**Project kick-off: benchtop automatic glue dispenser**

Contract electronics assemblers and small appliance makers still lay much of their glue by hand, and beads vary with the operator. They buy machines singly through distributors, repair them with their own technician and change products every few weeks. We want an automatic dispenser that repeats a taught path of dots, lines and circles. Plan on 300 a year.

**What it must do**
- Cover 500 x 500 mm in plan and 100 mm vertically, at 500 mm/s level and 300 mm/s vertically, gaining speed at 2 m/s².
- Return to a point within 0.1 mm.
- Carry 10 kg of work and fixture, and a dispensing tool of up to 5 kg.
- Reach work surfaces from the bare work area up to 150 mm above it.
- Take standard 30 ml Luer-lock barrels, 25.4 mm outside, at up to 7 bar.

**Where it stands**
- On a bench 1200 x 1200 mm, under a shelf 850 mm above it. Everything must fit, with moving parts at the ends of travel.
- Two people must be able to lift it, so no unit may exceed 60 kg.
- Indoors at 15 to 35 °C, two shifts a day, with adhesive dripping on it.
- On 230 V single phase, rated 350 W.

**Safety and service**
- EN ISO 12100 and EN 60204-1 apply. A stop must end glue flow at once, and the tool must not drop when power fails.
- The customer's technician must be able to replace wear parts and reach the electrics with hand tools.

**Money**
The list price is to be about €7,500, which allows €3,200 for material, labour and bought parts.

**Our means**
We have turning, milling, grinding, sheet-metal work, welding, painting and an assembly hall. Regular suppliers cover castings, forgings, extrusions, mouldings, plating, anodising, springs, circuit boards and motion components.

**Design reasoning**

**Loads to design for**

The work puts 100 N anywhere on the table, out to its edge. The tool puts 50 N at the needle. Both must hold at every point of travel.

**1. Move the work under a fixed gantry**

A 500 mm table with 500 mm of travel sweeps 1000 mm, which the bench allows. A travelling gantry would need less depth, but its feet stand about 660 mm apart and both would have to be driven to stop it racking. The table needs one central drive and no cable. The columns stand 628 mm apart, leaving 64 mm beside the table.

**2. Belts and open-loop steppers**

A ball screw of 10 mm lead would turn at 3000 rpm for 500 mm/s, where a stepper has little torque left, and servos would strain the €3,200. A 20-tooth pulley of 3 mm pitch moves 60 mm a turn, so the motor runs at 500 rpm. I count on half the holding torque at the 9.55 mm pitch radius, less 5 % for belt losses.

| Axis | Needed at 2 m/s² | Motor | Rated force |
|---|---|---|---|
| Table, Y | 19 kg x 2 + 12 N friction = 50 N | 1.9 N m | 95 N |
| Head, X | 10.4 kg x 2 + 9 N friction = 30 N | 1.2 N m | 60 N |
| Slide, Z | 6.2 kg x 11.8 + 3 N friction = 76 N | 1.9 N m | 95 N |

Masses and friction are estimates. A belt does not hold a load without power, so Z has a 2 N m brake: 2 / 0.00955 = 209 N, against 61 N of weight. All axes share one pulley, idler, clamp and jaw.

**3. Rails for an edge load**

The table runs on two 15 mm rails, 80 mm apart, with two blocks each, 54 mm apart. With 100 N on a front corner, the worst block takes 25 + 100 x 250 / 160 + 100 x 285 / 108 = 445 N from the payload. Miniature rails of this size carry several kilonewtons. The head has two 12 mm rails, 85 mm apart. The slide has one 15 mm rail, which saves cost but lets the needle yield more.

**4. Work height without a longer stroke**

A stroke of 200 mm would raise the 734 mm machine to about 834 mm, almost touching the shelf. Instead, the holder hangs on a slotted arm that two M5 screws clamp anywhere over 100 mm. Set high, the needle works 96 to 196 mm above the table. Lowered by 95.5 mm, its stroke ends 0.5 mm above the bare table.

**5. A base that two people can lift**

A cast-iron deck only 10 mm thick would weigh 700 x 760 x 10 mm x 7.2 g/cm³ = 38 kg. At 300 a year, a welded frame of 2 mm steel channels under a 1.5 mm shell is lighter and needs no pattern.

Welding distorts thin channels, so five pads are faced in one clamping afterwards: three for the Y bed and two for the columns. The bed is a 10 mm aluminium plate, 732 x 132 mm. M8 column screws in 10 mm holes let the gantry be squared to the Y rails. Four recessed grips lie ahead of and behind the centre of mass.

**6. A beam from one die**

The X rails need a straight core, 111 mm high. Milled from a solid bar of 111 x 77 x 688 mm, it would start at 16 kg. An extrusion with a closed cell behind each rail needs only local milling, and one die serves 206 m a year.

**7. Air pressure meters the glue**

A metering pump touches the glue and must be cleaned at every change. A bought time-pressure controller works on the disposable barrel. At 7 bar the cap is pushed off by 0.7 x π/4 x 22.6² = 281 N, so it hooks under the barrel's flange with a quarter turn.

**8. Keeping glue out of the Y drive**

A folded cover lies over the drive. Low walls stand 11 mm above the deck, leaving 11.5 mm slots for the saddle's 8 mm wings. The wings clear the walls by 1.3 mm and the cover's lips by 2.2 mm.

**9. Leads and stopping**

The head's leads and air tube climb the left column and cross in a drag chain. It bends at 48 mm, eight diameters of the 6 mm motor cable. The X motor's cable uses the right column.

The stop button cuts the Z brake's current and the glue output at once. The drivers lose power 0.2 s later, which leaves time to brake the table: from 500 mm/s in 0.1 s it travels 25 mm and needs 19 kg x 5 m/s² = 95 N. That is all the rated force, with only friction in reserve; 0.15 s would need 63 N and 38 mm.

**Making the pieces**

- Shell, channels, covers, panels and hatches: DC01 steel, laser cut, bent where needed and powder coated. Threads, seats and earth points stay bare.
- Pads, column feet and column heads: S235 plate, laser cut and welded in. Pads and feet are faced afterwards, so they start 1 mm thicker.
- Tray: 1.5 mm 5052 aluminium, laser cut.
- Bed, saddle, risers, carriage, slide, clamps and holder: milled 6061. Rail seats have a shoulder to locate the rail. The table, the slide and most of the holder are anodised black.
- Beam core: 6063 extrusion, sawn and milled.
- Motion board: four-layer FR4, made outside.
- Bought: rails, motors, brake, belts, pulleys, bearings, sensors, drivers, 24 V supply, switches, keypad, drag chain, syringe parts and dispense controller.

**Assembly and service**

1. Weld the frame, face its pads and fit the feet.
2. Fit the tray with its electrics, the ducts and both panels. Wire them on the open frame.
3. Build the Y drive on its bed, and screw it to the pads.
4. Lower the shell. Fit saddle, cover and risers.
5. Bolt on the welded gantry with a key through the tray, and square it.
6. Lower in the X drive, then close the beam.
7. Hang the Z unit on the carriage. Lay the chain and leads, then fit the head cover, hatches and table.
8. Fit holder and syringe, connect the controller and home the axes.

Two hatches behind the columns open onto the electrics. Each belt is tightened by a jack screw and locked by a second screw. Changing the X belt means lifting out the core, as the beam is closed; easier access is still to be designed.

**Check against the brief**

- Travel 500 x 500 x 100 mm: met. Rubber stops lie 1.8 mm beyond the X and Y strokes and 1 mm beyond Z.
- Taught dots, lines and circles: not shown. The motion board still needs a program for them.
- Speeds and acceleration: to be tested. Z has the least margin, 95 N against 76 N.
- Return within 0.1 mm: to be tested. One microstep is 60 / 6400 = 0.009 mm at 32 microsteps a step, but belt stretch and friction add to it.
- 10 kg on the table: to be tested. Set 100 mm off centre, it should tilt the table by less than 0.2 mm in 300 mm. The tilt with 100 N at the edge is still to be calculated.
- 5 kg tool: to be tested. I expect about 0.4 mm of yield at the needle, most of it constant along a path at one height. What varies between returns to the same point counts against the 0.1 mm and must be worked out.
- Work surfaces from 0 to 150 mm: met, with a bead gap of 0.5 mm on the bare table.
- 30 ml barrels: met, with a 25.6 mm ring. Cap and barrel at 7 bar: to be tested.
- Bench and shelf: met without the enclosure, which has still to fit. The machine sweeps 1000 mm deep, stands 734 mm high and takes about 955 mm of width with its controller and air tube.
- 60 kg a unit: to be weighed. The budget is 49.5 kg including the 2.5 kg controller; a sum of the pieces puts the robot nearer 54 kg. That leaves 6 kg, so the enclosure must be lifted as a unit of its own.
- 230 V, 350 W: to be tested. The 24 V supply is rated at 350 W output, so at full load it would draw more; the 24 V loads and the 15 W controller must be added up and the mains draw measured.
- Drips, two shifts and 35 °C: to be tested. Covers, the rail blocks' wipers and the bearings' shields are the main protection against drips. Wear over two shifts and the electrics' temperature at 35 °C must be estimated first.
- Stop and power failure: to be tested. Glue flows until barrel and air tube have vented; if that is too slow, the head needs a vent valve. Standards: not met yet. The table and head are unguarded and can crush a hand or drive the needle into it, so before release the machine needs an enclosure whose interlocked door stops the axes and the glue before a hand can reach them, with the stop button and the other controls moved outside. It adds cost and slows loading. Still to be worked out are walls and a door within the 200 mm of depth and 116 mm of height that the bench and shelf leave free, the door's distance from the table, which takes at least 0.1 s to brake, and the way out for the controls and leads. The model doesn't show this yet: it has no enclosure or interlocked door, and the stop button and the other controls are still on the machine itself.
- Service with hand tools: to be tested. The X belt is slow to change, and the Y motor's screws face down between bed and tray. If a key can't turn them there, the tray needs holes below them.
- €3,200: not costed; all pieces and the enclosure must be priced before release. Open-loop steppers, belts, shared drive pieces and the sheet-metal frame serve it.

The motors have no encoders. A collision can lose steps unnoticed until the next homing.

design.py (build123d, millimetres) builds the pieces and their assembly, and ends with product, the parts list, where each made piece names the folder of its shop programs. Its other words: bodies: what moves as one, the first standing still; joins: how the copies of a body hold; joints: a tree, each at 0 in the pose drawn; holds_by: the pair that keeps a setting, or hand, or load; stops: copies that meet at the end of a range; couples: gears, screws, belts and cables; cables: drawn only; order: each copy with the way it comes from, and how far; show: about six seconds of the product at work; slings: cloth or cord fast to two bodies; in_place: wound, tied or threaded where it sits; carries: the load of its use; yearly: how many are made in a year; spec: the ratings, loads, sizes and flows of such a product; turn: leaves its place by turning; drives: what moves each axis; tools: tool points with their payload. Part 1 of 4:

FILE: design.py
import math
from collections import namedtuple
from functools import cache

from build123d import *


# ---------------------------------------------------------------- sizes
STROKE_XY, STROKE_Z = 500, 100
HEAD_X, TABLE_Y = -31.5, 336
CLEAR = {3: 3.4, 4: 4.5, 5: 5.5, 6: 6.6, 8: 9}  # clearance holes
SINK, TIGHT_SINK, SINK_M4, SINK_M5 = {3: 6, 4: 8, 5: 10}, 9, 4.5, 5.5  # counterbores for cap screws, and their depths
M3, M4, M5, M6, M8 = 1.5, 2, 2.5, 3, 4  # radii of tapped holes
DEEP = {3: 8, 4: 12, 5: 12}  # blind tapped holes
CLINCH, STUD_HOLE = {3: 4.2, 4: 5.4}, 4  # holes for self-clinching nuts, and studs M4
PITCH = {3: 0.5, 4: 0.7, 5: 0.8, 6: 1, 8: 1.25}
FIT = 0.1  # play of a tongue in its groove, before anodising
EDGE, POCKET_R = 0.4, 4  # broken edges and lead-ins; corners of milled pockets
CORNER, RELIEF, SEAM = 2, 0.5, 0.2  # in sheet: corner radii, reliefs beside bends, gaps at corner seams

# Base
BASE_W, BASE_D, DECK, FOOT_H = 700, 760, 140, 15
SHELL_T, COVER_T, FRAME_T = 1.5, 1.2, 2
SHOULDER, SHELL_EDGE = 12, 4  # outside radii at front and rear, and at the sides
NOTCH_W, NOTCH_R, NOTCH_TOP = 604, 6, 63
REAR_NOTCH_TOP = 112
DECK_SLOT_W = 121  # under the Y cover
DECK_SCREW, HATCH_SCREW_X = (286, 621), 73  # the two screws of a hatch
HATCH_X, HATCH_Y, HATCH_GAP, HATCH_LIP, HATCH_LIP_X = (63, 332), 556.5, 0.4, 10, (86, 316)  # behind the columns, over the electrics
HANDLE_Y, HANDLE_Z, HANDLE_CUT, HANDLE_DEEP = (270, 660), 77, (100, 36), 15  # two recessed grips in each side, ahead of and behind the centre of mass
SKIRT_SCREW_Y, SKIRT_SCREW_Z, SKIRT_GAP = (90, 380, 670), 27, 0.8  # a washer fills the gap to the frame
FOOT_X, FOOT_Y, FOOT_D = 272, 34, 36
PANEL_Y, PANEL_GAP = 8, 1  # both panels come out through their notches
PANEL_SCREWS = [(-271, 24), (0, 24), (271, 24)]
REAR_PANEL_SCREWS = PANEL_SCREWS + [(-100, 100), (100, 100)]
ROCKER_AT, ROCKER_CUT = (-180, 40), (13, 19.2)
SPARE_AT, SPARE_D = (-64, 41), 7
USB_AT, USB_CUT, USB_SCREWS = (2, 36), (15, 7.6), 29  # USB type A panel socket
DSUB_AT, DE9_SCREWS, DB25_SCREWS = (172, 36), 25, 47  # D-subminiature shells E and B
DSUB_NOSE, DSUB_CUT, DSUB_SLANT = (8.6, 7.9), (4.5, 11.4), 10  # width under the screws' pitch, and height: of the socket, and of the rear-mount cut-out of IEC 60807
JACK_THREAD, JACK_PITCH, JACK_HOLE, JACK_H = 2.85, 0.635, 3.2, 4.5  # jack posts 4-40 UNC
KEYPAD_AT, KEYPAD, KEYPAD_CUT = (277, 103), (106, 39), (96, 29)
STRIP_X, STRIP_Y, STRIP, STRIP_SCREWS, STRIP_NOTCH = 310, 183, (41, 214), (30, 202), 9
BUTTON_Y, STOP_Y, BUTTON_HOLE = (113, 151, 189), 258, 16.2
INLET_AT, INLET_CUT, INLET_SCREWS = (180, 66), (27.4, 31), 36  # IEC 60320 C14 with fuse; seen from behind
FAN_AT, FAN_SIZE, FAN_SCREWS, GUARD_R, GUARD_PITCH, GUARD_SLOT = (-250, 72), 60, 50, 28, 7, 4
IO_AT, TRIGGER_AT, AIR_AT, GLAND_HOLE = (-155, 60), (245, 50), (280, 50), 12.2

# Welded frame
FRAME_X = BASE_W / 2 - SHELL_T - SKIRT_GAP  # outside of the side channels
FRAME_Y = PANEL_Y + SHELL_T  # outside of the end channels
PLATE_T = 10  # bed and Z back plate
BED_Z = DECK - SHELL_T - COVER_T - PLATE_T  # the deck lies on the guards' feet, and they on the bed
FACING = 1  # milled off the pads and column feet after welding
BED_PAD, COLUMN_PAD, COLUMN_HOLE = (100, 15, 7), (22, 108, 2), 10  # the column screws' play squares the gantry to the Y rails
CROSS_TOP, COLUMN_Z = BED_Z - BED_PAD[2], DECK - SHELL_T + COLUMN_PAD[2]
CROSS_FLANGE, CROSS_LIP, CROSS_SEAT = 50, 20, 70
SIDE_FLANGE, SIDE_WINDOW_H, LUG, KEY_HOLE = 27, 76, (25, 10), 13
MIDDLE_Y = (BASE_D - CROSS_FLANGE) / 2
WINDOW_LOW, WINDOW_TOP, DUCT_WINDOW_TOP = 29, 110, 62  # the web stays deep under the bed
CROSS_WINDOWS, SIDE_WINDOWS = [(-203, 186, WINDOW_TOP), (0, 180, DUCT_WINDOW_TOP), (203, 186, WINDOW_TOP)], [(190, 290), (660, 130)]
BED_SCREW_X, BED_SCREW_IN = 18.5, 12  # each bed pad stands close by its channel's web
TRAY_X, TRAY_Y, TRAY_SCREW_Y, TRAY_SCREW_X, TRAY_SCREW_IN = 344, 24, (150, 280, 620), 150, 30
TRAY_NOTCH, AIR_INLET_AT, AIR_INLET, AIR_INLET_GRID = (248, 57), (-170, 200), (48, 4), (60, 14, 3, 8)

# Electrics on the tray, with their terminals under the hatches: mains on the left, the board on the right
SUPPLY_AT, SUPPLY, SUPPLY_HOLES = (-250, 515), (115, 215, 30), (50, 150)
DRIVER_Y, DRIVER, DRIVER_HOLES = 535, (118, 76, 33), 112
DRIVER_AT = [(x, DRIVER_Y) for x in (255, 133, -125)]  # X, Y, Z
RELAY_AT, FILTER_AT, EAR_HOLES = (-110, 630), (-215, 662), 56
EARTH_BAR_AT, EARTH_WAYS, EARTH_PITCH, EARTH_BAR, EARTH_EAR_T = (-125, 688), 6, 7, 9, 2
FRONT_EARTH_AT, REAR_EARTH_AT, DECK_EARTH_AT, FRAME_EARTH_AT = (-140, 45), (140, 100), (-100, 70), (-100, 70)  # studs welded on the inside
BOARD_AT, BOARD, BOARD_T, BOARD_HOLES, BOARD_HOLE, STANDOFF_L = (200, 645), (160, 100), 1.6, (150, 90), 3.2, 10
BOARD_Z = FOOT_H - SHELL_T + STANDOFF_L
DUCT_X, DUCT_Y, DUCT, DUCT_T, DUCT_SLOT, DUCT_SCREW_Y, DUCT_STANDOFF_L = 45, (120, 570), 25, 1.5, (4, 12.5), (140, 345, 550), 16  # one for mains and one for signals, through the middle channel
DUCT_Z = FOOT_H - SHELL_T + DUCT_STANDOFF_L
PLUGS = {"supply": (-62, 42), "relay": (-48, 42), "brake": (-36, 42), "fan": (-24, 42), "Y drive": (-7, 42), "Z drive": (11, 42), "X drive": (29, 42), "I/O": (53, 42), "stop": (-72, -2), "glue": (-72, -14),
         "X home": (-58, -42), "Z home": (-44, -42), "Y home": (-30, -42), "USB": (-13, -42), "pendant": (6, -42), "keypad": (26, -42), "buttons": (51, -42)}

# Gantry
GANTRY_W, GANTRY_Y, GANTRY_D, COLUMN_W, BEAM_Z, BEAM_TOP = 696, 440, 115, 34, 512, 644
GANTRY_BACK, GANTRY_LIP = GANTRY_Y + GANTRY_D, 7.5
COLUMN_X, COLUMN_Y = (GANTRY_W - COLUMN_W) / 2, GANTRY_Y + GANTRY_D / 2
COLUMNS = (-COLUMN_X, COLUMN_X)
COLUMN_PLATE, COLUMN_PLATE_T = (COLUMN_W - 2 * SHELL_T, GANTRY_D - 2 * SHELL_T, 3), 8
FOOT_SCREW_Y, FOOT_SLOT, FOOT_T = (-45.5, -23.5, 23.5, 45.5), (28, 14), COLUMN_PLATE_T - FACING
CORE_SEAT, CORE_SCREW_Y, CORE_DOWEL_Y, CORE_SLOT, LEAD_HOLE_Y, LEAD_HOLE_D = 522, (521.5, 545.5), 503, (15, 11), 454, 9
REAR_SCREW_Z, MOTOR_VENT_AT, MOTOR_VENT, MOTOR_VENT_GRID = (540, 626), (280, 588), (50, 3), (0, 8, 1, 6)
TOP_COVER_Y, TOP_COVER_LOW, TOP_SCREW_Z, COVER_SCREW_X = 465, 615, 623, (-270, -90, 90, 270)
PORT_AT, PORT_D = (0, 462), 30  # in the beam's underside: the lower X rail is greased through it, and the upper through the carriage's slot
CHAIN_Y, CHAIN_W, CHAIN_H, CHAIN_PITCH, CHAIN_RUN, CHAIN_TOP = 575, 30, 15, 20, 180, 655  # its top is the underside of the upper run
CHAIN_R = 48  # eight diameters of the motor's cable
CHAIN_X, CHAIN_TAIL, CHAIN_SCREWS = HEAD_X - 15, 2 * CHAIN_PITCH, [(8, 0), (18, 0)]  # the fixed end lies a tail left of the moving end
TROUGH_Z, TROUGH_L, TROUGH_END, TROUGH_WALL, TROUGH_SCREW_Z = CHAIN_TOP - 2 * CHAIN_R, 640, 594, 18, 548  # behind the beam
TROUGH_SLOT_AT, TROUGH_SLOT, CORE_SLOT_Y = (-280, 572), (34, 14, 6), sum(CORE_SCREW_Y) / 2
Lane = namedtuple("Lane", "d chain core foot")  # a lead to the head: its diameter, and its places in the chain and in the column's two grommets
LANES = {"sensor": Lane(3, -8.5, (4.9, 0), 4), "air": Lane(4, -4, (1.6, -2.3), 0), "brake": Lane(3, 1, (2, 2.4), -4), "motor": Lane(6, 7, (-3.4, 0), -9)}

# Belt axes, each laid out along u from its idler, v across and w up from the motor's face
Rail = namedtuple("Rail", "width height pitch top gap block_w block_l holes thread")
RAIL_15 = Rail(15, 10, 40, 16, 4, 32, 42.1, (20, 25), 4)  # miniature profile rails
RAIL_12 = Rail(12, 8, 25, 13, 3, 27, 34.7, (15, 20), 3.5)
Belt = namedtuple("Belt", "pitch width span back land tooth groove flange")
WIDE = Belt(3, 15, 592.5, 0.8, 0.38, ((0.35, 1.15), (0.85, 0.6), (1, 0)), 2, 23)  # HTD 1245-3M-15
SHORT = WIDE._replace(span=169.5)  # HTD 399-3M-15
TEETH, BELT_W, FLOOR_W, CHANNEL_W, CHANNEL_V, SHOULDER_H, SEAT_PLAY, RAIL_SINK = 20, 18.5, 5, 33.5, 19, 1, 1, 4.5
MOTOR, MOTOR_HOLES, PILOT, SHAFT, SHAFT_L, MOTOR_FLANGE, MOTOR_LONG, MOTOR_SHORT = 56.4, 47.14, 38.1, 8, 21, 5, 76, 56  # NEMA 23
PILOT_BORE, BRAKE_L = PILOT + 0.1, 40
IDLER_STACK, BEARING, PIN, PIN_L, PIN_HEAD = 19, (11, 5), 5, 24, (8, 2)  # bearings 685 and shims on a headed pin, ISO 2341
FORK_V, FORK_H, FORK_GAP, FORK_NOSE, FORK_TAIL, FORK_THROAT, FORK_BRIDGE = 24, 27, IDLER_STACK + 2 * FIT, 7, 27, 12.5, 10
LOCK_U, TAIL_LOCK_U, TAIL_W, TAKE_UP = -FORK_THROAT - FORK_BRIDGE / 2, 19, BELT_W - FORK_GAP / 2, 3
LOCK_SLOT, GUIDE_W = (2 * TAKE_UP + CLEAR[4], CLEAR[4]), FORK_V + FIT
POST_T, ANCHOR_U, ANCHOR_H, ANCHOR_SCREWS = 10, -37.8, 19.5, 10
CLAMP_L, CLAMP_T, CLAMP_LOW, CLAMP_MOUNT, CLAMP_DEEP, CLAMP_SCREWS, CLAMP_SCREW_W = 37, 8.6, 11, 12, 9.5, 28, 30.3
JAW_T, JAW_STEP, SQUEEZE = 4, 27.2, 0.05
BUFFER, BUFFER_STUD, BUFFER_W, BUFFER_GAP, STOP_BLOCK, STOP_SCREWS = 15, 8, 18.5, 1.8, (12, 24, 25), 14  # X and Y: the carriage meets the rubber this gap beyond its stroke
BUMPER_D, BUMPER_H, BUMPER_SINK, BUMPER_BUSH, BUMPER_BUSH_H = 20, 14, 11, 8, 11  # Z: wider and higher than the rail, so that a block meets the rubber 1 beyond the stroke
SENSOR_HOLES = 16
FLAG_FOOT, FLAG_BLADE, FLAG_H, FLAG_W, FLAG_HOLES = 23, 24, 9, 5, (9, 18)
Slideway = namedtuple("Slideway", "plane belt rail length middle rows seat carriage blocks half clamp home sensor_v block_sink clamp_sink")
COVER_Y, COVER_W, COVER_TOP, COVER_LIP, NOSE_SCREWS, NOSE_SCREW_Z = 35, 125, 173.5, 11, 96, 147
COVER_L, PILLAR_U, PILLARS = 684.5, 626, 72  # two pillars carry its rear end
PILLAR_L, PILLAR_STUD, PILLAR_THREAD = COVER_TOP - COVER_T - BED_Z - PLATE_T, 6, 10
GUARD_X, GUARD_TOP = (58, 82), 151  # angles under the cover's lips, which leave slots of 11.5 for the saddle
Y_MID, NEEDLE_Y, NEEDLE_Z = 289, 328, 386
Y_NOW = Y_MID + TABLE_Y - NEEDLE_Y  # at mid-stroke the table's middle lies under the needle
Y = Slideway(Plane((0, COVER_Y + COVER_T - ANCHOR_U, BED_Z), (0, 1, 0), (0, 0, 1)), WIDE, RAIL_15, length=610, middle=Y_MID, rows=(40, -40), seat=PLATE_T - SHOULDER_H,
             carriage=Y_NOW, blocks=54, half=50, clamp=Y_NOW, home=609, sensor_v=-40, block_sink=3.5, clamp_sink=3.5)
CORE_L, CORE_H, CORE_CELL, CORE_WALL, CORE_FRONT, CORE_BACK, CORE_WEB, CORE_FLANGE, CORE_FLANGE_T, DIE_R = 688, 111, 26, 3, 18, -23, 6, -59, 4.5, 0.5
X_MID = 304.5
X_ROW = (CORE_H - CORE_CELL) / 2
X = Slideway(Plane((-X_MID, 492, CORE_SEAT + CORE_H / 2), (1, 0, 0), (0, -1, 0)), WIDE, RAIL_12, length=600, middle=X_MID, rows=(-X_ROW, X_ROW), seat=CORE_FRONT - SHOULDER_H,
             carriage=X_MID + HEAD_X, blocks=51, half=45, clamp=X_MID + HEAD_X, home=-10.5, sensor_v=X_ROW, block_sink=8, clamp_sink=6.5)
BACK_Y, Z_BELT_X, Z_IDLER = 434, 20, 526
Z = Slideway(Plane((HEAD_X + Z_BELT_X, BACK_Y, Z_IDLER), (0, 0, 1), (0, -1, 0)), SHORT, RAIL_15, length=190, middle=78, rows=(35.5,), seat=PLATE_T - SHOULDER_H,
             carriage=128, blocks=46, half=45, clamp=135, home=193, sensor_v=57, block_sink=7.5, clamp_sink=3.5)
Y_IDLER = Y.plane.origin.Y
BED_SCREW_U = [y - Y_IDLER for y in (FRAME_Y + BED_SCREW_IN, MIDDLE_Y + BED_SCREW_IN, BASE_D - FRAME_Y - BED_SCREW_IN)]
BED_U = (BED_SCREW_U[0] - BED_PAD[1] / 2, BED_SCREW_U[-1] + BED_PAD[1] / 2)  # its ends are flush with the outer pads
BED_W, POST_W, POST_H, POST_SCREWS, Y_LEAD_U, Y_LEAD_V, Y_LEAD_D = 132, 110, 23, 56, 622, -43, 6.5
REAR_POST_U = ANCHOR_U + COVER_L - 2 * COVER_T

# Table
TABLE, TABLE_T, TABLE_TOP, TABLE_R, TABLE_EDGE = 500, 12, 190, 5, 1
GRID, GRID_N, GRID_DEEP = 50, 9, 9.5  # M5 fixture holes
RISER_X, RISER_T, RISER_L, RISER_LOW, RISER_Y, RISER_PITCH, RISER_GROOVE = 71, 12, 140, 149, 9, 58, 2
SADDLE_T, WING_V, WING_T, WING_PITCH = 16, 58, 8, 27
SADDLE_V = RISER_X - RISER_T / 2 + RISER_GROOVE
SADDLE_Z = BED_Z + Y.seat + Y.rail.top
WING_GROOVE_Z = SADDLE_Z + (WING_T - FIT) / 2  # the risers hang on the wings' upper faces
SADDLE_SHIFT = Y_IDLER + Y.carriage - TABLE_Y - RISER_Y  # of the saddle behind the risers' middle

# Head
HEAD_W, HEAD_Y, HEAD_LOW, HEAD_TOP, HEAD_R, HEAD_SCREW_Z = 102, 355, 486, 734, 25, (528, 624)
HEAD_BACK, HOOD_LOW, HOOD_REAR_LOW, HEAD_LIP = 555, 652, 670, 10
VENT, VENT_PITCH, VENT_GRID, VENT_AT = (11, 2.5), (15, 6.5), (7, 9), (495, 694)
CARRIAGE_T, CARRIAGE_LOW, NOSE_Z, NOSE_H, REGISTER, NOSE_SCREW_X, NOSE_SINK = 13, -56, 654, 16, 1.5, (-32, 0, 32), 7
NOSE_V = NOSE_Z - X.plane.origin.Z
NOSE_W = X.plane.origin.Y - BACK_Y + REGISTER
CARRIAGE_Y = X.plane.origin.Y - X.seat - X.rail.top  # its rear face
BRACKET_W, BRACKET_END, BRACKET_TOP, BRACKET_SCREWS, BRACKET_SCREW_Z = 48, 585, 649, 32, 657
BACK_U, BACK_V = (-38, 203), HEAD_W / 2 - COVER_T
Z_LEAD, Z_LEAD_SLOT = (146, 64.5), (11, 6)  # holds the air tube and the sensor's lead one above the other, clear of the flag
HEAD_PLAY, HEAD_LEAD_IN = 0.4, 3  # of the cover on each side of the back plate, before coating
FLOOR_GAP, FLOOR_SCREWS = 1.5, 80  # round the slide in the head's floor
SLIDE_W, SLIDE_T, SLIDE_LOW_U, SLIDE_RELIEF_U, SLIDE_RELIEF_R = 66, 16, -41, -31, 5  # its thickness under the arm
ARM_W, ARM_T, ARM_TOP, ARM_DROP, TUBE_GROOVE = 36, 16, 700, 100, (3.8, 4)  # fully lowered, its top is still inside the head
ARM_SLOT_X, ARM_SCREW_Z, ARM_RECESS, ARM_WASHER = -10, (508, 528), (11, 7), 1
SLIDE_Y = BACK_Y - Z.seat - Z.rail.top  # its rear face
SLIDE_FRONT = Z.seat + Z.rail.top + SLIDE_T + REGISTER
ARM_Y = SLIDE_Y - SLIDE_T - ARM_T / 2

# Syringe holder
BLOCK_W, BLOCK_Y, BLOCK_Z, BLOCK_SCREW_X, TUBE_SLOT = 58, (347, 402), (466, 482), (-10, 10), (8, 385)
HOLDER_W, HOLDER_T, HOLDER_Y, HOLDER_Z, HOLDER_TAPER, HOLDER_HOLES, HOLDER_HOLE_Z = 40, 6, 343, (412, 499), 16, 30, (474, 456, 438)
HOLDER_R, EYE_FLAT, RING_H, RING_FLAT, SEAT_W, SEAT_H, SEAT_FLAT, SEAT_SCREWS = 8, 8, 12, 19, 27, 9, 12, 16
BARREL, BARREL_BORE, COLLAR, BARREL_TOP, BARREL_CONE = 25.4, 22.6, 10, 533.5, 434.5  # 30 ml syringe with a 6 % Luer lock
RING_BORE, SEAT_BORE, SEAT_CONE = BARREL + 0.2, COLLAR + 0.2, 13  # the cone catches the collar of a tilted syringe
BEAD_GAP = 0.5  # between needle and work
FLANGE, FLANGE_T, CAP_D, CAP_HOOK, O_RING, O_RING_Z = (36, 27), 2.5, 44, 4, (18, 2.5), BARREL_TOP - 4.5  # the cap turns a quarter under the barrel's flange

# Dispense controller
BOX_AT, BOX = (-477, 22, 50), (210, 160, 84)  # middle of its face
BOX_KEY_X, BOX_KEY_Z, BOX_KNOB, BOX_GAUGE, BOX_TIMER, BOX_VACUUM, BOX_OUTLET = 91, (16, -6, -28), (5, -6), (-43, -7), (52, -7), (-90, 13), (-85, -24)
BOX_LEAD, BOX_AIR = (14, 8), (84, -12)  # pedal socket and inlet for shop air on its back

UP, DOWN = (Align.CENTER, Align.CENTER, Align.MIN), (Align.CENTER, Align.CENTER, Align.MAX)
CUT = Mode.SUBTRACT


# ---------------------------------------------------------------- sketches and features that several pieces share
def facing(x, y, z, normal):
    """A place whose z points out of a face: where a hole starts, or a screw's head bears."""
    way = {"+X": (1, 0, 0), "-X": (-1, 0, 0), "+Y": (0, 1, 0), "-Y": (0, -1, 0), "+Z": (0, 0, 1), "-Z": (0, 0, -1)}[normal]
    return Plane((x, y, z), x_dir=(0, 1, 0) if "X" in normal else (1, 0, 0), z_dir=way).location


def plane_x(x):
    return Plane.YZ.offset(x)


def plane_y(y):
    """It shows x and z, and faces the front."""
    return Plane.XZ.offset(-y)


def plane_z(z):
    return Plane.XY.offset(z)


def both(size, middle=0):
    return (middle - size / 2, middle + size / 2)


def grid(dx, dy, x=0, y=0):
    return [(i, j) for i in (both(dx, x) if dx else [x]) for j in (both(dy, y) if dy else [y])]


def outline(*corners):
    """A sketch through corners (x, y) or (x, y, radius)."""
    turn = sum(a[0] * b[1] - b[0] * a[1] for a, b in zip(corners, corners[1:] + corners[:1]))
    with BuildSketch(mode=Mode.PRIVATE) as face:
        Polygon(*[c[:2] for c in (corners if turn > 0 else corners[::-1])], align=None)
        for x, y, radius in (c for c in corners if len(c) == 3):
            fillet(face.vertices().sort_by_distance((x, y, 0))[0], radius)
    return face.sketch_local


def between(x, y):
    """A rectangle between two pairs of limits."""
    return outline((x[0], y[0]), (x[1], y[0]), (x[1], y[1]), (x[0], y[1]))


def folded(thickness, *corners):
    """The section of a bent sheet that lies left of a line of square corners (x, y) or (x, y, inside radius)."""
    ways = [(Vector(b[:2]) - Vector(a[:2])).normalized() for a, b in zip(corners, corners[1:])]
    near, far = [], []
    for k, corner in enumerate(corners):
        sides = ways[max(k - 1, 0):k + 1]
        shift = sum((Vector(-w.Y, w.X) for w in sides), Vector()) * thickness
        radius = corner[2] if len(corner) == 3 else thickness
        radii = [(), ()] if len(sides) == 1 else [(radius + thickness,), (radius,)][::1 if sides[0].cross(sides[1]).Z > 0 else -1]
        near.append((*corner[:2], *radii[0]))
        far.append((corner[0] + shift.X, corner[1] + shift.Y, *radii[1]))
    return outline(*near, *far[::-1])


def register(place, length, width, depth):
    """Cuts a groove along the place's x that takes a tongue, with a lead-in on both edges."""
    half = [(width / 2, -depth), (width / 2, -EDGE), (width / 2 + EDGE, 0)]
    extrude(place * (plane_x(-length / 2) * outline(*half, *[(-y, z) for y, z in half[::-1]])), amount=length, mode=CUT)


def d_shape(screws, size):
    """The outline of a D-subminiature shell, or of its cut-out."""
    half, high = (screws - size[0]) / 2, size[1] / 2
    low = half - 2 * high * math.tan(math.radians(DSUB_SLANT))
    return outline((-low, -high, CORNER), (low, -high, CORNER), (half, high, CORNER), (-half, high, CORNER))


def column_pattern():
    """Four screw holes and the cable way under a column."""
    with BuildSketch(mode=Mode.PRIVATE) as pattern:
        SlotOverall(*FOOT_SLOT, rotation=90)
        with Locations(*[(0, y) for y in FOOT_SCREW_Y]):
            Circle(COLUMN_HOLE / 2)
    return pattern.sketch_local


def pitch_radius(belt):
    return TEETH * belt.pitch / (2 * math.pi)


def underside(axis):
    return axis.seat + axis.rail.top


def clamp_v(belt):
    """The belt's back, which the clamp lies against."""
    return pitch_radius(belt) + belt.back


def rail_holes(rail, length):
    count = int((length - 2 * rail.height) // rail.pitch) + 1
    return [(k - (count - 1) / 2) * rail.pitch for k in range(count)]


def rail_screws(axis):
    return [(axis.middle + u, v) for v in axis.rows for u in rail_holes(axis.rail, axis.length)]


def block_screws(axis):
    return [p for v in axis.rows for u in both(axis.blocks, axis.carriage) for p in grid(*axis.rail.holes, u, v)]


def clamp_screws(axis):
    return grid(CLAMP_MOUNT, 0, axis.clamp, clamp_v(axis.belt) + CLAMP_T / 2)


def bumpers(axis):
    return grid(axis.length + BUMPER_D, 0, axis.middle, axis.rows[0]) if axis is Z else []


def buffer_feet(axis):
    """Where the two buffers of X or Y stand, each with its x away from the carriage."""
    ends = both(STROKE_XY + 2 * (axis.half + BUFFER_GAP + BUFFER), axis.middle)
    return [] if axis is Z else [Pos(u, axis.rows[0], axis.seat + SHOULDER_H) * Rot(0, 0, turn) for u, turn in zip(ends, (180, 0))]


def stop_blocks(axis):
    """The front buffer of Y stands on the post, and needs no block."""
    return buffer_feet(axis)[axis is Y:]


def stop_screws(axis):
    return [tuple((block * Pos(STOP_BLOCK[0] / 2, v)).position)[:2] for block in stop_blocks(axis) for v in both(STOP_SCREWS)]


def rail_seats(axis):
    """Each rail's seat as (u, v, length, width); its inner wall is the datum shoulder."""
    return [(axis.middle, v + math.copysign(SEAT_PLAY / 2, v), axis.length + 2 * POCKET_R, axis.rail.width + SEAT_PLAY) for v in axis.rows]


def guide_end(axis):
    return (FORK_TAIL if axis is Y else FORK_NOSE) + TAKE_UP + POCKET_R


def flag_place(axis):
    """The flag's foot lies on the end of the carriage that faces home."""
    way, side = (-1, 1) if axis is X else (1, 1 if axis is Y else -1)
    return Plane((axis.carriage + way * axis.half, axis.sensor_v - side * COVER_T / 2, underside(axis) + FLAG_W), (way, 0, 0), (0, 0, way * side)).location


def flag_screws(axis):
    return [flag_place(axis) * facing(0, y, 0, "+X") for y in FLAG_HOLES]


def belt_axis_features(axis, web):
    """Cuts what every belt axis needs in its bed: rail seats, motor bore, the fork's guide, and their screw holes."""
    top = axis.seat + SHOULDER_H
    with BuildSketch(plane_z(top), mode=Mode.PRIVATE) as seats:
        for u, v, length, width in rail_seats(axis):
            with Locations((u, v)):
                RectangleRounded(length, width, POCKET_R)
    extrude(seats.sketch, amount=-SHOULDER_H, mode=CUT)
    with BuildSketch(plane_z(web), mode=Mode.PRIVATE) as guide, Locations((ANCHOR_U, 0)):  # open at the bed's end
        RectangleRounded(2 * (guide_end(axis) - ANCHOR_U), GUIDE_W, POCKET_R)
    extrude(guide.sketch, amount=FLOOR_W - web, mode=CUT)
    with Locations(facing(axis.belt.span, 0, 0, "-Z")):  # NEMA 23 face
        CounterSinkHole(PILOT_BORE / 2, PILOT_BORE / 2 + EDGE, web, 90)
        with GridLocations(MOTOR_HOLES, MOTOR_HOLES, 2, 2):
            Hole(M4, web)
    with Locations(*[(u, v, top) for u, v in rail_screws(axis) + grid(0, SENSOR_HOLES, axis.home, axis.sensor_v)]):
        Hole(M3, web)
    with Locations(*[(u, v, top) for u, v in bumpers(axis) + stop_screws(axis)]):
        Hole(M5 if axis is Z else M4, web)


def lock_slot(u, top):
    """Cuts the slot in which a fork's lock screw travels as the belt is tightened."""
    with BuildSketch(mode=Mode.PRIVATE) as slot, Locations((u, 0)):
        SlotOverall(*LOCK_SLOT)
    extrude(slot.sketch, amount=top, mode=CUT)


def carriage_features(axis, thickness):
    """Cuts the holes by which a carriage takes its blocks, belt clamp and flag."""
    top = underside(axis) + thickness
    with Locations(*[(u, v, top) for u, v in block_screws(axis)]):
        CounterBoreHole(CLEAR[3] / 2, SINK[3] / 2, axis.block_sink, thickness)
    with Locations(*[(u, v, top) for u, v in clamp_screws(axis)]):
        CounterBoreHole(CLEAR[3] / 2, SINK[3] / 2, axis.clamp_sink, thickness)
    with Locations(*flag_screws(axis)):
        Hole(M3, DEEP[3])


CROSS_PLACES = [Pos(0, FRAME_Y, 0), Pos(0, MIDDLE_Y, 0), Pos(0, BASE_D - FRAME_Y, 0) * Rot(0, 0, 180)]
TRAY_SCREWS = [(x, y) for x in COLUMNS for y in TRAY_SCREW_Y] + [tuple((c * Pos(x, TRAY_SCREW_IN)).position)[:2] for c in CROSS_PLACES for x in both(2 * TRAY_SCREW_X)]
TRAY_NUTS = [p for x, y in DRIVER_AT for p in grid(DRIVER_HOLES, 0, x, y)] + grid(0, EAR_HOLES, *RELAY_AT) + grid(0, EAR_HOLES, *FILTER_AT)
TABLE_SCREWS = [(x, RISER_Y + k * RISER_PITCH) for x in both(2 * RISER_X) for k in (-1, 0, 1)]
BUTTONS = [(STRIP_X, y) for y in (*BUTTON_Y, STOP_Y)]
POST_SPOTS = [(u, v) for u in (ANCHOR_U + POST_T / 2, REAR_POST_U - POST_T / 2) for v in both(POST_SCREWS)]
RING_SCREW_SPOTS = grid(HOLDER_HOLES, 0, 0, HOLDER_Z[1] - RING_H / 2) + grid(SEAT_SCREWS, 0, 0, HOLDER_Z[0] + SEAT_H / 2)
SLIDE_RELIEF_V = clamp_v(WIDE) + CLAMP_T + FIT
EARTH_BAR_STUDS = grid(EAR_HOLES, 0, *EARTH_BAR_AT)
DUCT_SCREWS = [(x, y) for x in both(2 * DUCT_X) for y in DUCT_SCREW_Y]
STRIP_SPOTS = grid(*STRIP_SCREWS, STRIP_X, STRIP_Y)
GUARD_Y, DECK_SLOT_L = COVER_Y + COVER_L / 2, COVER_L - 2 * COVER_T + 2 * EDGE
HATCH_END = GUARD_Y + DECK_SLOT_L / 2
ARM_SLOT_Z = (ARM_SCREW_Z[0], ARM_SCREW_Z[1] + ARM_DROP)  # the screws' middles at the two ends of the setting
ARM_SCREWS = [(z - Z_IDLER, Z_BELT_X - ARM_SLOT_X) for z in ARM_SCREW_Z]
BACK_SIDES = both(2 * (BACK_V - HEAD_PLAY), Z_BELT_X)


# ---------------------------------------------------------------- base
def make_base_shell():
    """Deck and four skirts from one blank; the corner seams are welded shut and ground, but drawn as folded"""
    half, t, ear = BASE_W / 2, SHELL_T, DECK - SHELL_EDGE - RELIEF
    with BuildPart() as shell:
        with BuildSketch(Plane.YZ):  # deck, front and rear
            add(folded(t, (BASE_D, FOOT_H), (BASE_D, DECK, SHOULDER - t), (0, DECK, SHOULDER - t), (0, FOOT_H)))
        extrude(amount=half - t - SEAM, both=True)
        with BuildSketch(plane_z(DECK)), Locations(*grid(BASE_W, 0, 0, BASE_D / 2)):  # room for the side bends
            Rectangle(2 * SHELL_EDGE, BASE_D - 2 * SHOULDER)
        extrude(amount=-t, mode=CUT)
        with BuildSketch(plane_y(BASE_D / 2)):  # sides
            add(folded(t, (half, FOOT_H), (half, DECK, SHELL_EDGE - t), (-half, DECK, SHELL_EDGE - t), (-half, FOOT_H)))
        extrude(amount=BASE_D / 2 - SHOULDER - RELIEF, both=True)
        with BuildSketch(plane_x(-half), plane_x(half - t)):  # their ends close the corners
            add(outline((0, FOOT_H), (BASE_D, FOOT_H), (BASE_D, ear, SHOULDER - SHELL_EDGE), (0, ear, SHOULDER - SHELL_EDGE)))
        extrude(amount=t)
        with BuildSketch(plane_y(0)):
            RectangleRounded(NOTCH_W, 2 * NOTCH_TOP, NOTCH_R)
            with Locations(KEYPAD_AT):
                RectangleRounded(*KEYPAD_CUT, CORNER)
        extrude(amount=-t, mode=CUT)
        with BuildSketch(plane_y(BASE_D)):
            RectangleRounded(NOTCH_W, 2 * REAR_NOTCH_TOP, NOTCH_R)
        extrude(amount=t, mode=CUT)
        with BuildSketch(plane_z(DECK)):
            right = [(DECK_SLOT_W / 2, HATCH_END - DECK_SLOT_L, RELIEF), (DECK_SLOT_W / 2, HATCH_Y, RELIEF), (HATCH_X[1], HATCH_Y, CORNER), (HATCH_X[1], HATCH_END, CORNER)]
            add(outline(*right, *[(-x, y, r) for x, y, r in right[::-1]]))  # the Y drive's slot and both hatches
            with Locations(*[(x, COLUMN_Y) for x in COLUMNS]):  # the column pads stand through the deck
                RectangleRounded(COLUMN_PAD[0] + CORNER, COLUMN_PAD[1] + CORNER, CORNER)
            with Locations(*BUTTONS):
                Circle(BUTTON_HOLE / 2)
            with Locations(*STRIP_SPOTS):
                Circle(CLINCH[3] / 2)
        extrude(amount=-t, mode=CUT)
        with BuildSketch(Plane.YZ), Locations(*[(y, HANDLE_Z) for y in HANDLE_Y]):
            RectangleRounded(*HANDLE_CUT, CORNER)
        extrude(amount=half, both=True, mode=CUT)
        with Locations(*[facing(0, y, SKIRT_SCREW_Z, "+X") for y in SKIRT_SCREW_Y]):
            Hole(CLEAR[4] / 2, half)
    return shell.part


def make_right_hatch():
    """It lies flush with the deck, on the guard's foot and the side channel; a lip stiffens each free edge."""
    t, sides, (front, rear) = SHELL_T, (HATCH_X[0], HATCH_X[1] - HATCH_GAP), (HATCH_Y + HATCH_GAP, HATCH_END - HATCH_GAP)
    with BuildPart() as hatch:
        with BuildSketch(plane_z(DECK)):
            with Locations((sum(sides) / 2, (front + rear) / 2)):
                RectangleRounded(sides[1] - sides[0], rear - front, CORNER)
            with Locations(*[(sum(HATCH_LIP_X) / 2, y) for y in (front, rear)]):  # room for the lips' bends
                Rectangle(HATCH_LIP_X[1] - HATCH_LIP_X[0] + 2 * t, 2 * (2 * t + RELIEF), mode=CUT)
        extrude(amount=-t)
        with BuildSketch(plane_x(HATCH_LIP_X[0])):
            add(folded(t, (rear, DECK - HATCH_LIP), (rear, DECK), (front, DECK), (front, DECK - HATCH_LIP)))
        extrude(amount=HATCH_LIP_X[1] - HATCH_LIP_X[0])
        with Locations(*[(x, DECK_SCREW[1], DECK) for x in (HATCH_SCREW_X, DECK_SCREW[0])]):
            Hole(CLEAR[4] / 2, t)
    return hatch.part


def make_left_hatch():
    with BuildPart() as hatch:
        mirror(make_right_hatch(), Plane.YZ)
    return hatch.part


def make_cross_channel():
    half, t = FRAME_X - FRAME_T, FRAME_T
    with BuildPart() as channel:
        with BuildSketch(Plane.YZ):
            add(folded(t, (CROSS_FLANGE, CROSS_TOP), (0, CROSS_TOP), (0, FOOT_H), (CROSS_FLANGE, FOOT_H)))
        extrude(amount=half, both=True)
        with BuildSketch(plane_z(CROSS_TOP)):  # the upper flange is wide only under the bed
            add(outline((CROSS_SEAT, CROSS_FLANGE), (CROSS_SEAT + CROSS_FLANGE - CROSS_LIP, CROSS_LIP), (half, CROSS_LIP), (half, CROSS_FLANGE)))
            mirror(about=Plane.YZ)
            with Locations(*grid(2 * BED_SCREW_X, 0, 0, BED_SCREW_IN)):  # the tap runs out through these
                Circle(CLEAR[6] / 2)
        extrude(amount=-t, mode=CUT)
        with BuildSketch(plane_y(0)):
            for x, width, top in CROSS_WINDOWS:
                with Locations((x, (WINDOW_LOW + top) / 2)):
                    RectangleRounded(width, top - WINDOW_LOW, NOTCH_R)
            with Locations(*REAR_PANEL_SCREWS):
                Circle(CLEAR[4] / 2)
        extrude(amount=-t, mode=CUT)
        with BuildSketch(plane_z(FOOT_H)):
            with Locations(*grid(2 * TRAY_SCREW_X, 0, 0, TRAY_SCREW_IN)):
                Circle(CLEAR[4] / 2)
            with Locations(*grid(2 * FOOT_X, 0, 0, FOOT_Y - FRAME_Y)):
                Circle(CLEAR[8] / 2)
        extrude(amount=t, mode=CUT)
    return channel.part


def make_right_channel():
    t, top, lip, (x, y) = FRAME_T, DECK - SHELL_T, FRAME_X - SIDE_FLANGE, DECK_SCREW
    with BuildPart() as channel:
        with BuildSketch(plane_x(FRAME_X)):  # web
            add(between((FRAME_Y, BASE_D - FRAME_Y), (FOOT_H + 2 * t, top - 2 * t)))
            for middle, width in SIDE_WINDOWS:
                with Locations((middle, (FOOT_H + top) / 2)):
                    RectangleRounded(width, SIDE_WINDOW_H, NOTCH_R, mode=CUT)
        extrude(amount=-t)
        with BuildSketch(plane_y(BASE_D / 2)):  # upper flange
            add(folded(t, (FRAME_X, top - 3 * t), (FRAME_X, top), (lip, top)))
        extrude(amount=BASE_D / 2 - SHOULDER - t, both=True)
        with BuildSketch(plane_y(FRAME_Y + CROSS_FLANGE), plane_y(MIDDLE_Y + CROSS_FLANGE)):  # the lower flange stops at the cross channels
            add(folded(t, (lip, FOOT_H), (FRAME_X, FOOT_H), (FRAME_X, FOOT_H + 3 * t)))
        extrude(amount=FRAME_Y + CROSS_FLANGE - MIDDLE_Y)
        with BuildSketch(plane_z(top)):  # a lug reaches in to the deck screw
            add(outline((lip, y - LUG[0]), (lip, y + LUG[0]), (x - LUG[1], y + LUG[1], POCKET_R), (x - LUG[1], y - LUG[1], POCKET_R)))
            with Locations(DECK_SCREW):
                Circle(CLEAR[4] / 2, mode=CUT)
        extrude(amount=-t)
        with BuildSketch(plane_z(top)), Locations((COLUMN_X, COLUMN_Y)):
            add(column_pattern())
        extrude(amount=-t, mode=CUT)
        with BuildSketch(plane_z(top)), Locations(*grid(0, STRIP_SCREWS[1], lip, STRIP_Y)):  # room for the button strip's nuts
            SlotOverall(2 * STRIP_NOTCH, STRIP_NOTCH)
        extrude(amount=-t, mode=CUT)
        with Locations(*[(COLUMN_X, COLUMN_Y + y, FOOT_H) for y in FOOT_SCREW_Y]):
            Hole(KEY_HOLE / 2, t)
        with Locations(*[(COLUMN_X, y, FOOT_H) for y in TRAY_SCREW_Y], *[facing(FRAME_X, y, SKIRT_SCREW_Z, "+X") for y in SKIRT_SCREW_Y]):
            Hole(CLEAR[4] / 2, t)
    return channel.part


def make_left_channel():
    with BuildPart() as channel:
        mirror(make_right_channel(), Plane.YZ)
    return channel.part


def make_bed_pad():
    """The three bed pads and both column pads are faced in one clamping of the welded frame."""
    length, width, high = BED_PAD
    with BuildPart() as seat:
        with BuildSketch():
            RectangleRounded(length, width, CORNER)
        extrude(amount=high)
        with GridLocations(2 * BED_SCREW_X, 0, 2, 1):
            Hole(M5, high)
    return seat.part


def make_column_pad():
    with BuildPart() as seat:
        with BuildSketch():
            RectangleRounded(*COLUMN_PAD[:2], CORNER)
            add(column_pattern(), mode=CUT)
        extrude(amount=COLUMN_PAD[2])
    return seat.part


def make_tray():
    x, (notch_x, notch_y), r = TRAY_X, TRAY_NOTCH, NOTCH_R
    right = [(notch_x, TRAY_Y, r / 2), (notch_x, notch_y, r), (x, notch_y, r / 2), (x, BASE_D - notch_y, r / 2), (notch_x, BASE_D - notch_y, r), (notch_x, BASE_D - TRAY_Y, r / 2)]
    with BuildPart() as tray:
        with BuildSketch():
            add(outline(*right, *[(-a, b, r) for a, b, r in right[::-1]]))
            with Locations(AIR_INLET_AT), GridLocations(*AIR_INLET_GRID):
                SlotOverall(*AIR_INLET, mode=CUT)
        extrude(amount=SHELL_T)
        with Locations(*TRAY_SCREWS, *grid(*SUPPLY_HOLES, *SUPPLY_AT)):
            Hole(CLEAR[4] / 2, SHELL_T)
        with Locations(*TRAY_NUTS, *grid(*BOARD_HOLES, *BOARD_AT), *DUCT_SCREWS):
            Hole(CLINCH[3] / 2, SHELL_T)
        with Locations(*EARTH_BAR_STUDS):
            Hole(STUD_HOLE / 2, SHELL_T)
        with Locations(*[(x, COLUMN_Y + y) for x in COLUMNS for y in FOOT_SCREW_Y]):  # a key reaches the column screws
            Hole(KEY_HOLE / 2, SHELL_T)
    return tray.part


def panel(notch_top, screws):
    """A panel's blank, seen from outside, with the holes for its screws."""
    x, top, r = NOTCH_W / 2 - PANEL_GAP, notch_top - PANEL_GAP, NOTCH_R - PANEL_GAP
    with BuildSketch(mode=Mode.PRIVATE) as blank:
        add(outline((-x, FOOT_H, CORNER), (x, FOOT_H, CORNER), (x, top, r), (-x, top, r)))
        with Locations(*screws):
            Circle(CLEAR[4] / 2, mode=CUT)
    return blank.sketch_local


def make_front_panel():
    with BuildPart() as front:
        with BuildSketch():
            add(panel(NOTCH_TOP, PANEL_SCREWS))
            with Locations(ROCKER_AT):
                Rectangle(*ROCKER_CUT, mode=CUT)
            with Locations(SPARE_AT):
                Circle(SPARE_D / 2, mode=CUT)
            with Locations(USB_AT):
                RectangleRounded(*USB_CUT, CORNER / 2, mode=CUT)
            with Locations(DSUB_AT):
                add(d_shape(DE9_SCREWS, DSUB_CUT), mode=CUT)
        extrude(amount=-SHELL_T)
        with Locations(*grid(USB_SCREWS, 0, *USB_AT)):
            Hole(CLEAR[3] / 2, SHELL_T)
        with Locations(*grid(DE9_SCREWS, 0, *DSUB_AT)):
            Hole(JACK_HOLE / 2, SHELL_T)
    return front.part


def make_rear_panel():
    with BuildPart() as rear:
        with BuildSketch():
            add(panel(REAR_NOTCH_TOP, REAR_PANEL_SCREWS))
            with Locations(INLET_AT):
                RectangleRounded(*INLET_CUT, CORNER / 2, mode=CUT)
            with Locations(IO_AT):
                add(d_shape(DB25_SCREWS, DSUB_CUT), mode=CUT)
            for rise in range(GUARD_PITCH - GUARD_R, GUARD_R, GUARD_PITCH):  # the fan's guard
                with Locations((FAN_AT[0], FAN_AT[1] + rise)):
                    SlotOverall(round(2 * math.sqrt(GUARD_R ** 2 - rise ** 2)), GUARD_SLOT, mode=CUT)
        extrude(amount=-SHELL_T)
        with Locations(*grid(INLET_SCREWS, 0, *INLET_AT)):
            Hole(CLEAR[3] / 2, SHELL_T)
        with Locations(*grid(DB25_SCREWS, 0, *IO_AT)):
            Hole(JACK_HOLE / 2, SHELL_T)
        with Locations(FAN_AT), GridLocations(FAN_SCREWS, FAN_SCREWS, 2, 2):
            Hole(CLEAR[4] / 2, SHELL_T)
        with Locations(TRIGGER_AT, AIR_AT):
            Hole(GLAND_HOLE / 2, SHELL_T)
    return rear.part


def make_button_strip():
    with BuildPart() as strip:
        with BuildSketch():
            RectangleRounded(*STRIP, CORNER)
        extrude(amount=COVER_T)
        with Locations(*[(0, y - STRIP_Y) for _, y in BUTTONS]):
            Hole(BUTTON_HOLE / 2, COVER_T)
        with GridLocations(*STRIP_SCREWS, 2, 2):
            Hole(CLEAR[3] / 2, COVER_T)
    return strip.part


def make_motion_board():
    with BuildPart() as board:
        with BuildSketch():
            RectangleRounded(*BOARD, CORNER)
        extrude(amount=BOARD_T)
        with GridLocations(*BOARD_HOLES, 2, 2):
            Hole(BOARD_HOLE / 2, BOARD_T)
    return board.part


# ---------------------------------------------------------------- pieces that the three axes share
def fork_blank(end):
    """The pin goes in from below, and the bed shuts its head in."""
    back = -FORK_THROAT - FORK_BRIDGE
    with BuildPart(mode=Mode.PRIVATE) as fork:
        with BuildSketch(plane_z(FLOOR_W)):
            add(between((back, end), both(FORK_V)))
        extrude(amount=FORK_H)
        register(facing(end, 0, BELT_W, "+X"), FORK_V, FORK_GAP, end + FORK_THROAT)
        with Locations(facing(0, 0, FLOOR_W, "-Z")):
            CounterBoreHole((PIN + FIT) / 2, TIGHT_SINK / 2, PIN_HEAD[1] + FIT, FORK_H)
        with Locations(facing(back, 0, BELT_W, "-X")):  # jack screw
            Hole(M5, FORK_BRIDGE)
    return fork.part


def make_idler_fork():
    """For X and Z, which are locked from behind."""
    with BuildPart() as fork:
        add(fork_blank(FORK_NOSE))
        with Locations((LOCK_U, 0, FLOOR_W)):
            Hole(M4, DEEP[3])
    return fork.part


def make_tail_fork():
    """For Y, which is locked from above, through a tail between the belt's runs."""
    with BuildPart() as fork:
        add(fork_blank(FORK_TAIL))
        with BuildSketch(plane_z(BELT_W)):
            add(between((FORK_NOSE, FORK_TAIL), both(FORK_V)))
        extrude(amount=FORK_H / 2, mode=CUT)
        lock_slot(TAIL_LOCK_U, TAIL_W)
    return fork.part


def make_jack_anchor():
    with BuildPart() as anchor:
        with Locations((ANCHOR_U + POST_T / 2, 0, FLOOR_W)):
            Box(POST_T, FORK_V, ANCHOR_H, align=UP)
            with GridLocations(0, ANCHOR_SCREWS, 1, 2):
                Hole(M4, DEEP[3])
        with Locations(facing(ANCHOR_U, 0, BELT_W, "-X")):
            CounterBoreHole(CLEAR[5] / 2, TIGHT_SINK / 2, SINK_M5, POST_T)
    return anchor.part


def make_stop_block():
    length, _, high = STOP_BLOCK
    with BuildPart() as block:
        with Locations((length / 2, 0)):
            Box(*STOP_BLOCK, align=UP)
        with Locations(*[(length / 2, v, high) for v in both(STOP_SCREWS)]):
            CounterBoreHole(CLEAR[4] / 2, SINK[4] / 2, SINK_M4, high)
        with Locations(facing(0, 0, BUFFER_W, "-X")):
            Hole(M4, length)
    return block.part


def make_belt_clamp():
    with BuildPart() as clamp:
        with Locations((0, CLAMP_T / 2, CHANNEL_W)):
            Box(CLAMP_L, CLAMP_T, CHANNEL_W - CLAMP_LOW, align=DOWN)
            with GridLocations(CLAMP_MOUNT, 0, 2, 1):
                Hole(M3, CLAMP_DEEP)
        with Locations(*[facing(u, 0, CLAMP_SCREW_W, "-Y") for u in both(CLAMP_SCREWS)]):
            Hole(M3, CLAMP_T)
    return clamp.part


def jaw_grooves(belt):
    """Where the belt's teeth lie in a jaw, how deep, and how high the grooves run."""
    count = int(CLAMP_L / 2 / belt.pitch)
    return [(k + 0.5) * belt.pitch for k in range(-count, count)], belt.tooth[0][1] + FIT, BELT_W + belt.width / 2 + belt.groove / 2


def jaw_land(belt):
    return belt.back + belt.land - SQUEEZE


def make_wide_jaw():
    """The toothed jaw: its heel bears on the clamp, its lands squeeze the belt."""
    land, (spots, deep, end), top = -jaw_land(WIDE), jaw_grooves(WIDE), CHANNEL_W - FIT
    with BuildPart() as jaw:
        with BuildSketch(Plane.YZ):
            add(outline((land - JAW_T, CLAMP_LOW), (land, CLAMP_LOW), (land, JAW_STEP), (0, JAW_STEP), (0, top), (land - JAW_T, top)))
        extrude(amount=CLAMP_L / 2, both=True)
        with BuildSketch(plane_y(land)), Locations(*[(u, 0) for u in spots]):
            SlotOverall(2 * end, WIDE.groove, rotation=90)
        extrude(amount=deep, mode=CUT)
        with Locations(*[facing(u, 0, CLAMP_SCREW_W, "+Y") for u in both(CLAMP_SCREWS)]):
            Hole(CLEAR[3] / 2, JAW_T - land)
    return jaw.part


def make_home_flag():
    with BuildPart() as flag:
        with BuildSketch():
            add(folded(COVER_T, (0, FLAG_FOOT), (0, 0), (FLAG_BLADE, 0)))
        extrude(amount=FLAG_H / 2, both=True)
        with Locations(*[facing(0, y, 0, "-X") for y in FLAG_HOLES]):
            Hole(CLEAR[3] / 2, COVER_T)
    return flag.part


# ---------------------------------------------------------------- Y axis
def make_y_bed():
    with BuildPart() as bed:
        with BuildSketch():
            add(between(BED_U, both(BED_W)))
        extrude(amount=PLATE_T)
        belt_axis_features(Y, PLATE_T)
        with Locations(*[(u, v, PLATE_T) for u in BED_SCREW_U for v in both(2 * BED_SCREW_X)]):
            CounterBoreHole(CLEAR[5] / 2, SINK[5] / 2, SINK_M5, PLATE_T)
        with Locations(*POST_SPOTS, *grid(0, PILLARS, PILLAR_U), (TAIL_LOCK_U, 0)):
            Hole(M4, PLATE_T)
        with Locations((Y_LEAD_U, Y_LEAD_V)):
            Hole(Y_LEAD_D / 2, PLATE_T)
    return bed.part

def make_y_post():  # carries the cover's nose, the jack screw and the front buffer
    with BuildPart() as post:
        with Locations((POST_T / 2, 0, PLATE_T)):
            Box(POST_T, POST_W, POST_H, align=UP)
            with GridLocations(0, POST_SCREWS, 1, 2):
                Hole(CLEAR[4] / 2, POST_H)
        with Locations(facing(0, 0, BELT_W, "-X")):
            CounterBoreHole(CLEAR[5] / 2, TIGHT_SINK / 2, SINK_M5, POST_T)
        with Locations(*[facing(0, v, NOSE_SCREW_Z - BED_Z, "-X") for v in both(NOSE_SCREWS)], facing(0, Y.rows[0], PLATE_T + BUFFER_W, "-X")):
            Hole(M4, POST_T)
    return post.part


def make_y_cover():
    half, t, high = COVER_W / 2, COVER_T, COVER_TOP - DECK
    with BuildPart() as cover:
        with BuildSketch(Plane.YZ):  # top and both noses
            add(folded(t, (COVER_L, 0), (COVER_L, high, SHOULDER - t), (0, high, SHOULDER - t), (0, 0)))
        extrude(amount=half, both=True)
        with BuildSketch(plane_z(high)), Locations(*grid(COVER_W, 0, 0, COVER_L / 2)):  # room for the lips' bends
            Rectangle(4 * t, COVER_L - 2 * SHOULDER)
        extrude(amount=-t, mode=CUT)
        with BuildSketch(plane_y(COVER_L / 2)):  # lips
            add(folded(t, (half, high - COVER_LIP), (half, high), (-half, high), (-half, high - COVER_LIP)))
        extrude(amount=COVER_L / 2 - SHOULDER - CORNER, both=True)
        with Locations(*[facing(x, 0, NOSE_SCREW_Z - DECK, "-Y") for x in both(NOSE_SCREWS)]):
            Hole(CLEAR[4] / 2, COVER_L)
        with Locations(*[(x, Y_IDLER + PILLAR_U - COVER_Y, high) for x in both(PILLARS)]):
            Hole(CLEAR[4] / 2, t)
    return cover.part


def make_y_guard():
    """Spot welded under the edge of the deck's slot: it stiffens the deck, rests it on the bed, and keeps drips out."""
    (wall, end), low = GUARD_X, BED_Z + PLATE_T
    with BuildPart() as guard:
        with BuildSketch(Plane.XZ):
            add(folded(COVER_T, (wall, GUARD_TOP), (wall, low), (end, low)))
        extrude(amount=COVER_L / 2 - COVER_T - RELIEF, both=True)
        with Locations(*[(HATCH_SCREW_X, y, low) for y in both(2 * (DECK_SCREW[1] - GUARD_Y))]):  # either end takes the hatch's nut
            Hole(CLINCH[4] / 2, COVER_T)
    return guard.part


def make_saddle():
    low = underside(Y)
    half = [(CHANNEL_V, CHANNEL_W), (CHANNEL_V, low), (SADDLE_V, low), (SADDLE_V, low + WING_T), (WING_V, low + WING_T), (WING_V, low + SADDLE_T)]  # the wings pass under the cover's lips
    with BuildPart() as saddle:
        with BuildSketch(plane_x(Y.carriage)):
            add(outline(*half, *[(-v, w) for v, w in half[::-1]]))
        extrude(amount=Y.half, both=True)
        carriage_features(Y, SADDLE_T)
        with Locations(*[facing(Y.carriage, v, low + WING_T / 2, "+Y") for v in both(2 * SADDLE_V)]), GridLocations(WING_PITCH, 0, 3, 1):
            Hole(M4, DEEP[4])
    return saddle.part


def make_right_riser():
    top = TABLE_TOP - TABLE_T
    with BuildPart() as riser:
        with Locations((0, 0, top)):
            Box(RISER_T, RISER_L, top - RISER_LOW, align=DOWN)
            with GridLocations(0, RISER_PITCH, 1, 3):
                Hole(M5, DEEP[5])
        register(facing(-RISER_T / 2, 0, WING_GROOVE_Z, "-X"), RISER_L, WING_T + FIT, RISER_GROOVE)
        with Locations(facing(RISER_T / 2, SADDLE_SHIFT, SADDLE_Z + WING_T / 2, "+X")), GridLocations(WING_PITCH, 0, 3, 1):
            CounterBoreHole(CLEAR[4] / 2, SINK[4] / 2, SINK_M4, RISER_T)
    return riser.part


def make_left_riser():
    with BuildPart() as riser:
        mirror(make_right_riser(), Plane.YZ)
    return riser.part


def make_table():
    with BuildPart() as table:
        with BuildSketch():
            RectangleRounded(TABLE, TABLE, TABLE_R)
        extrude(amount=-TABLE_T)
        chamfer(table.edges().group_by(Axis.Z)[-1], TABLE_EDGE)
        with GridLocations(GRID, GRID, GRID_N, GRID_N):
            Hole(M5, GRID_DEEP)
        with Locations(*TABLE_SCREWS):
            CounterBoreHole(CLEAR[5] / 2, SINK[5] / 2, SINK_M5)
    return table.part


# ---------------------------------------------------------------- gantry and X axis
def make_gantry_shell():
    """The face of beam and columns, folded back round both columns."""
    half, t, inner = GANTRY_W / 2, SHELL_T, GANTRY_W / 2 - COLUMN_W
    with BuildPart() as shell:
        with BuildSketch(plane_z(COLUMN_Z)):
            add(folded(t, (-inner - t, GANTRY_BACK), (-half, GANTRY_BACK), (-half, GANTRY_Y), (half, GANTRY_Y), (half, GANTRY_BACK), (inner + t, GANTRY_BACK)))
        extrude(amount=BEAM_TOP - COLUMN_Z)
        with BuildSketch(plane_z(BEAM_TOP)), Locations((0, GANTRY_Y)):  # room for the lip's bend
            Rectangle(GANTRY_W, 2 * (2 * t + RELIEF))
        extrude(amount=-2 * t, mode=CUT)
        with BuildSketch(Plane.YZ):  # lip along the top
            add(folded(t, (GANTRY_Y + GANTRY_LIP, BEAM_TOP), (GANTRY_Y, BEAM_TOP), (GANTRY_Y, BEAM_TOP - GANTRY_LIP)))
        extrude(amount=half - 2 * t - RELIEF, both=True)
        with BuildSketch(plane_y(GANTRY_Y)), Locations((0, DECK)):  # the gate
            RectangleRounded(2 * inner, 2 * (BEAM_Z - DECK), t)
        extrude(amount=-t, mode=CUT)
        with Locations(*[facing(x, GANTRY_BACK, z, "+Y") for x in COLUMNS for z in REAR_SCREW_Z]):
            Hole(CLINCH[3] / 2, t)
        with Locations(facing(-half, X.plane.origin.Y - BELT_W, X.plane.origin.Z, "-X")):  # a key reaches the X belt's jack screw
            Hole(CLEAR[6] / 2, t)
    return shell.part


def make_gantry_liner():
    """The inner sides of the columns and the beam's underside."""
    inner = GANTRY_W / 2 - COLUMN_W
    with BuildPart() as liner:
        with BuildSketch(plane_y(GANTRY_BACK)):
            add(folded(SHELL_T, (-inner, COLUMN_Z), (-inner, BEAM_Z), (inner, BEAM_Z), (inner, COLUMN_Z)))
        extrude(amount=GANTRY_D - SHELL_T)
        with Locations((*PORT_AT, BEAM_Z)):
            Hole(PORT_D / 2, SHELL_T)
    return liner.part


def make_column_foot():
    """Both are faced after welding, with the gantry set up true on its column heads."""
    with BuildPart() as foot:
        with BuildSketch():
            RectangleRounded(*COLUMN_PLATE)
            SlotOverall(*FOOT_SLOT, rotation=90, mode=CUT)
        extrude(amount=FOOT_T)
        with Locations(*[(0, y) for y in FOOT_SCREW_Y]):
            Hole(M8, FOOT_T)
    return foot.part


def make_column_head():
    with BuildPart() as head:
        with BuildSketch():
            RectangleRounded(*COLUMN_PLATE)
            with Locations((0, CORE_SLOT_Y - COLUMN_Y)):
                SlotOverall(*CORE_SLOT, mode=CUT)
            with Locations((0, LEAD_HOLE_Y - COLUMN_Y)):
                Circle(LEAD_HOLE_D / 2, mode=CUT)
        extrude(amount=COLUMN_PLATE_T)
        with Locations(*[(0, y - COLUMN_Y) for y in CORE_SCREW_Y]):
            Hole(M6, COLUMN_PLATE_T)
        with Locations((0, CORE_DOWEL_Y - COLUMN_Y, COLUMN_PLATE_T)):
            CounterSinkHole(PIN / 2, PIN / 2 + EDGE, COLUMN_PLATE_T, 90)
    return head.part


def core_section():
    """Two closed cells under the rails, a web for the motor, and a flange to bolt down; drawn as (v, w)."""
    out, inner, flange = CORE_H / 2, CORE_H / 2 - CORE_CELL, -CORE_H / 2 + CORE_FLANGE_T
    low, high = CORE_BACK + CORE_WALL, CORE_FRONT - CORE_WEB
    with BuildSketch(mode=Mode.PRIVATE) as section:
        add(outline((-out, CORE_FLANGE), (flange, CORE_FLANGE), (flange, CORE_BACK), (-inner, CORE_BACK), (-inner, 0), (inner, 0), (inner, CORE_BACK), (out, CORE_BACK),
                    (out, CORE_FRONT), (inner, CORE_FRONT), (inner, CORE_WEB), (-inner, CORE_WEB), (-inner, CORE_FRONT), (-out, CORE_FRONT)))
        fillet(section.vertices(), DIE_R)
        with Locations(*grid(2 * X_ROW, 0, 0, (low + high) / 2)):
            RectangleRounded(CORE_CELL - 2 * CORE_WALL, high - low, CORNER, mode=CUT)
    return section.sketch_local
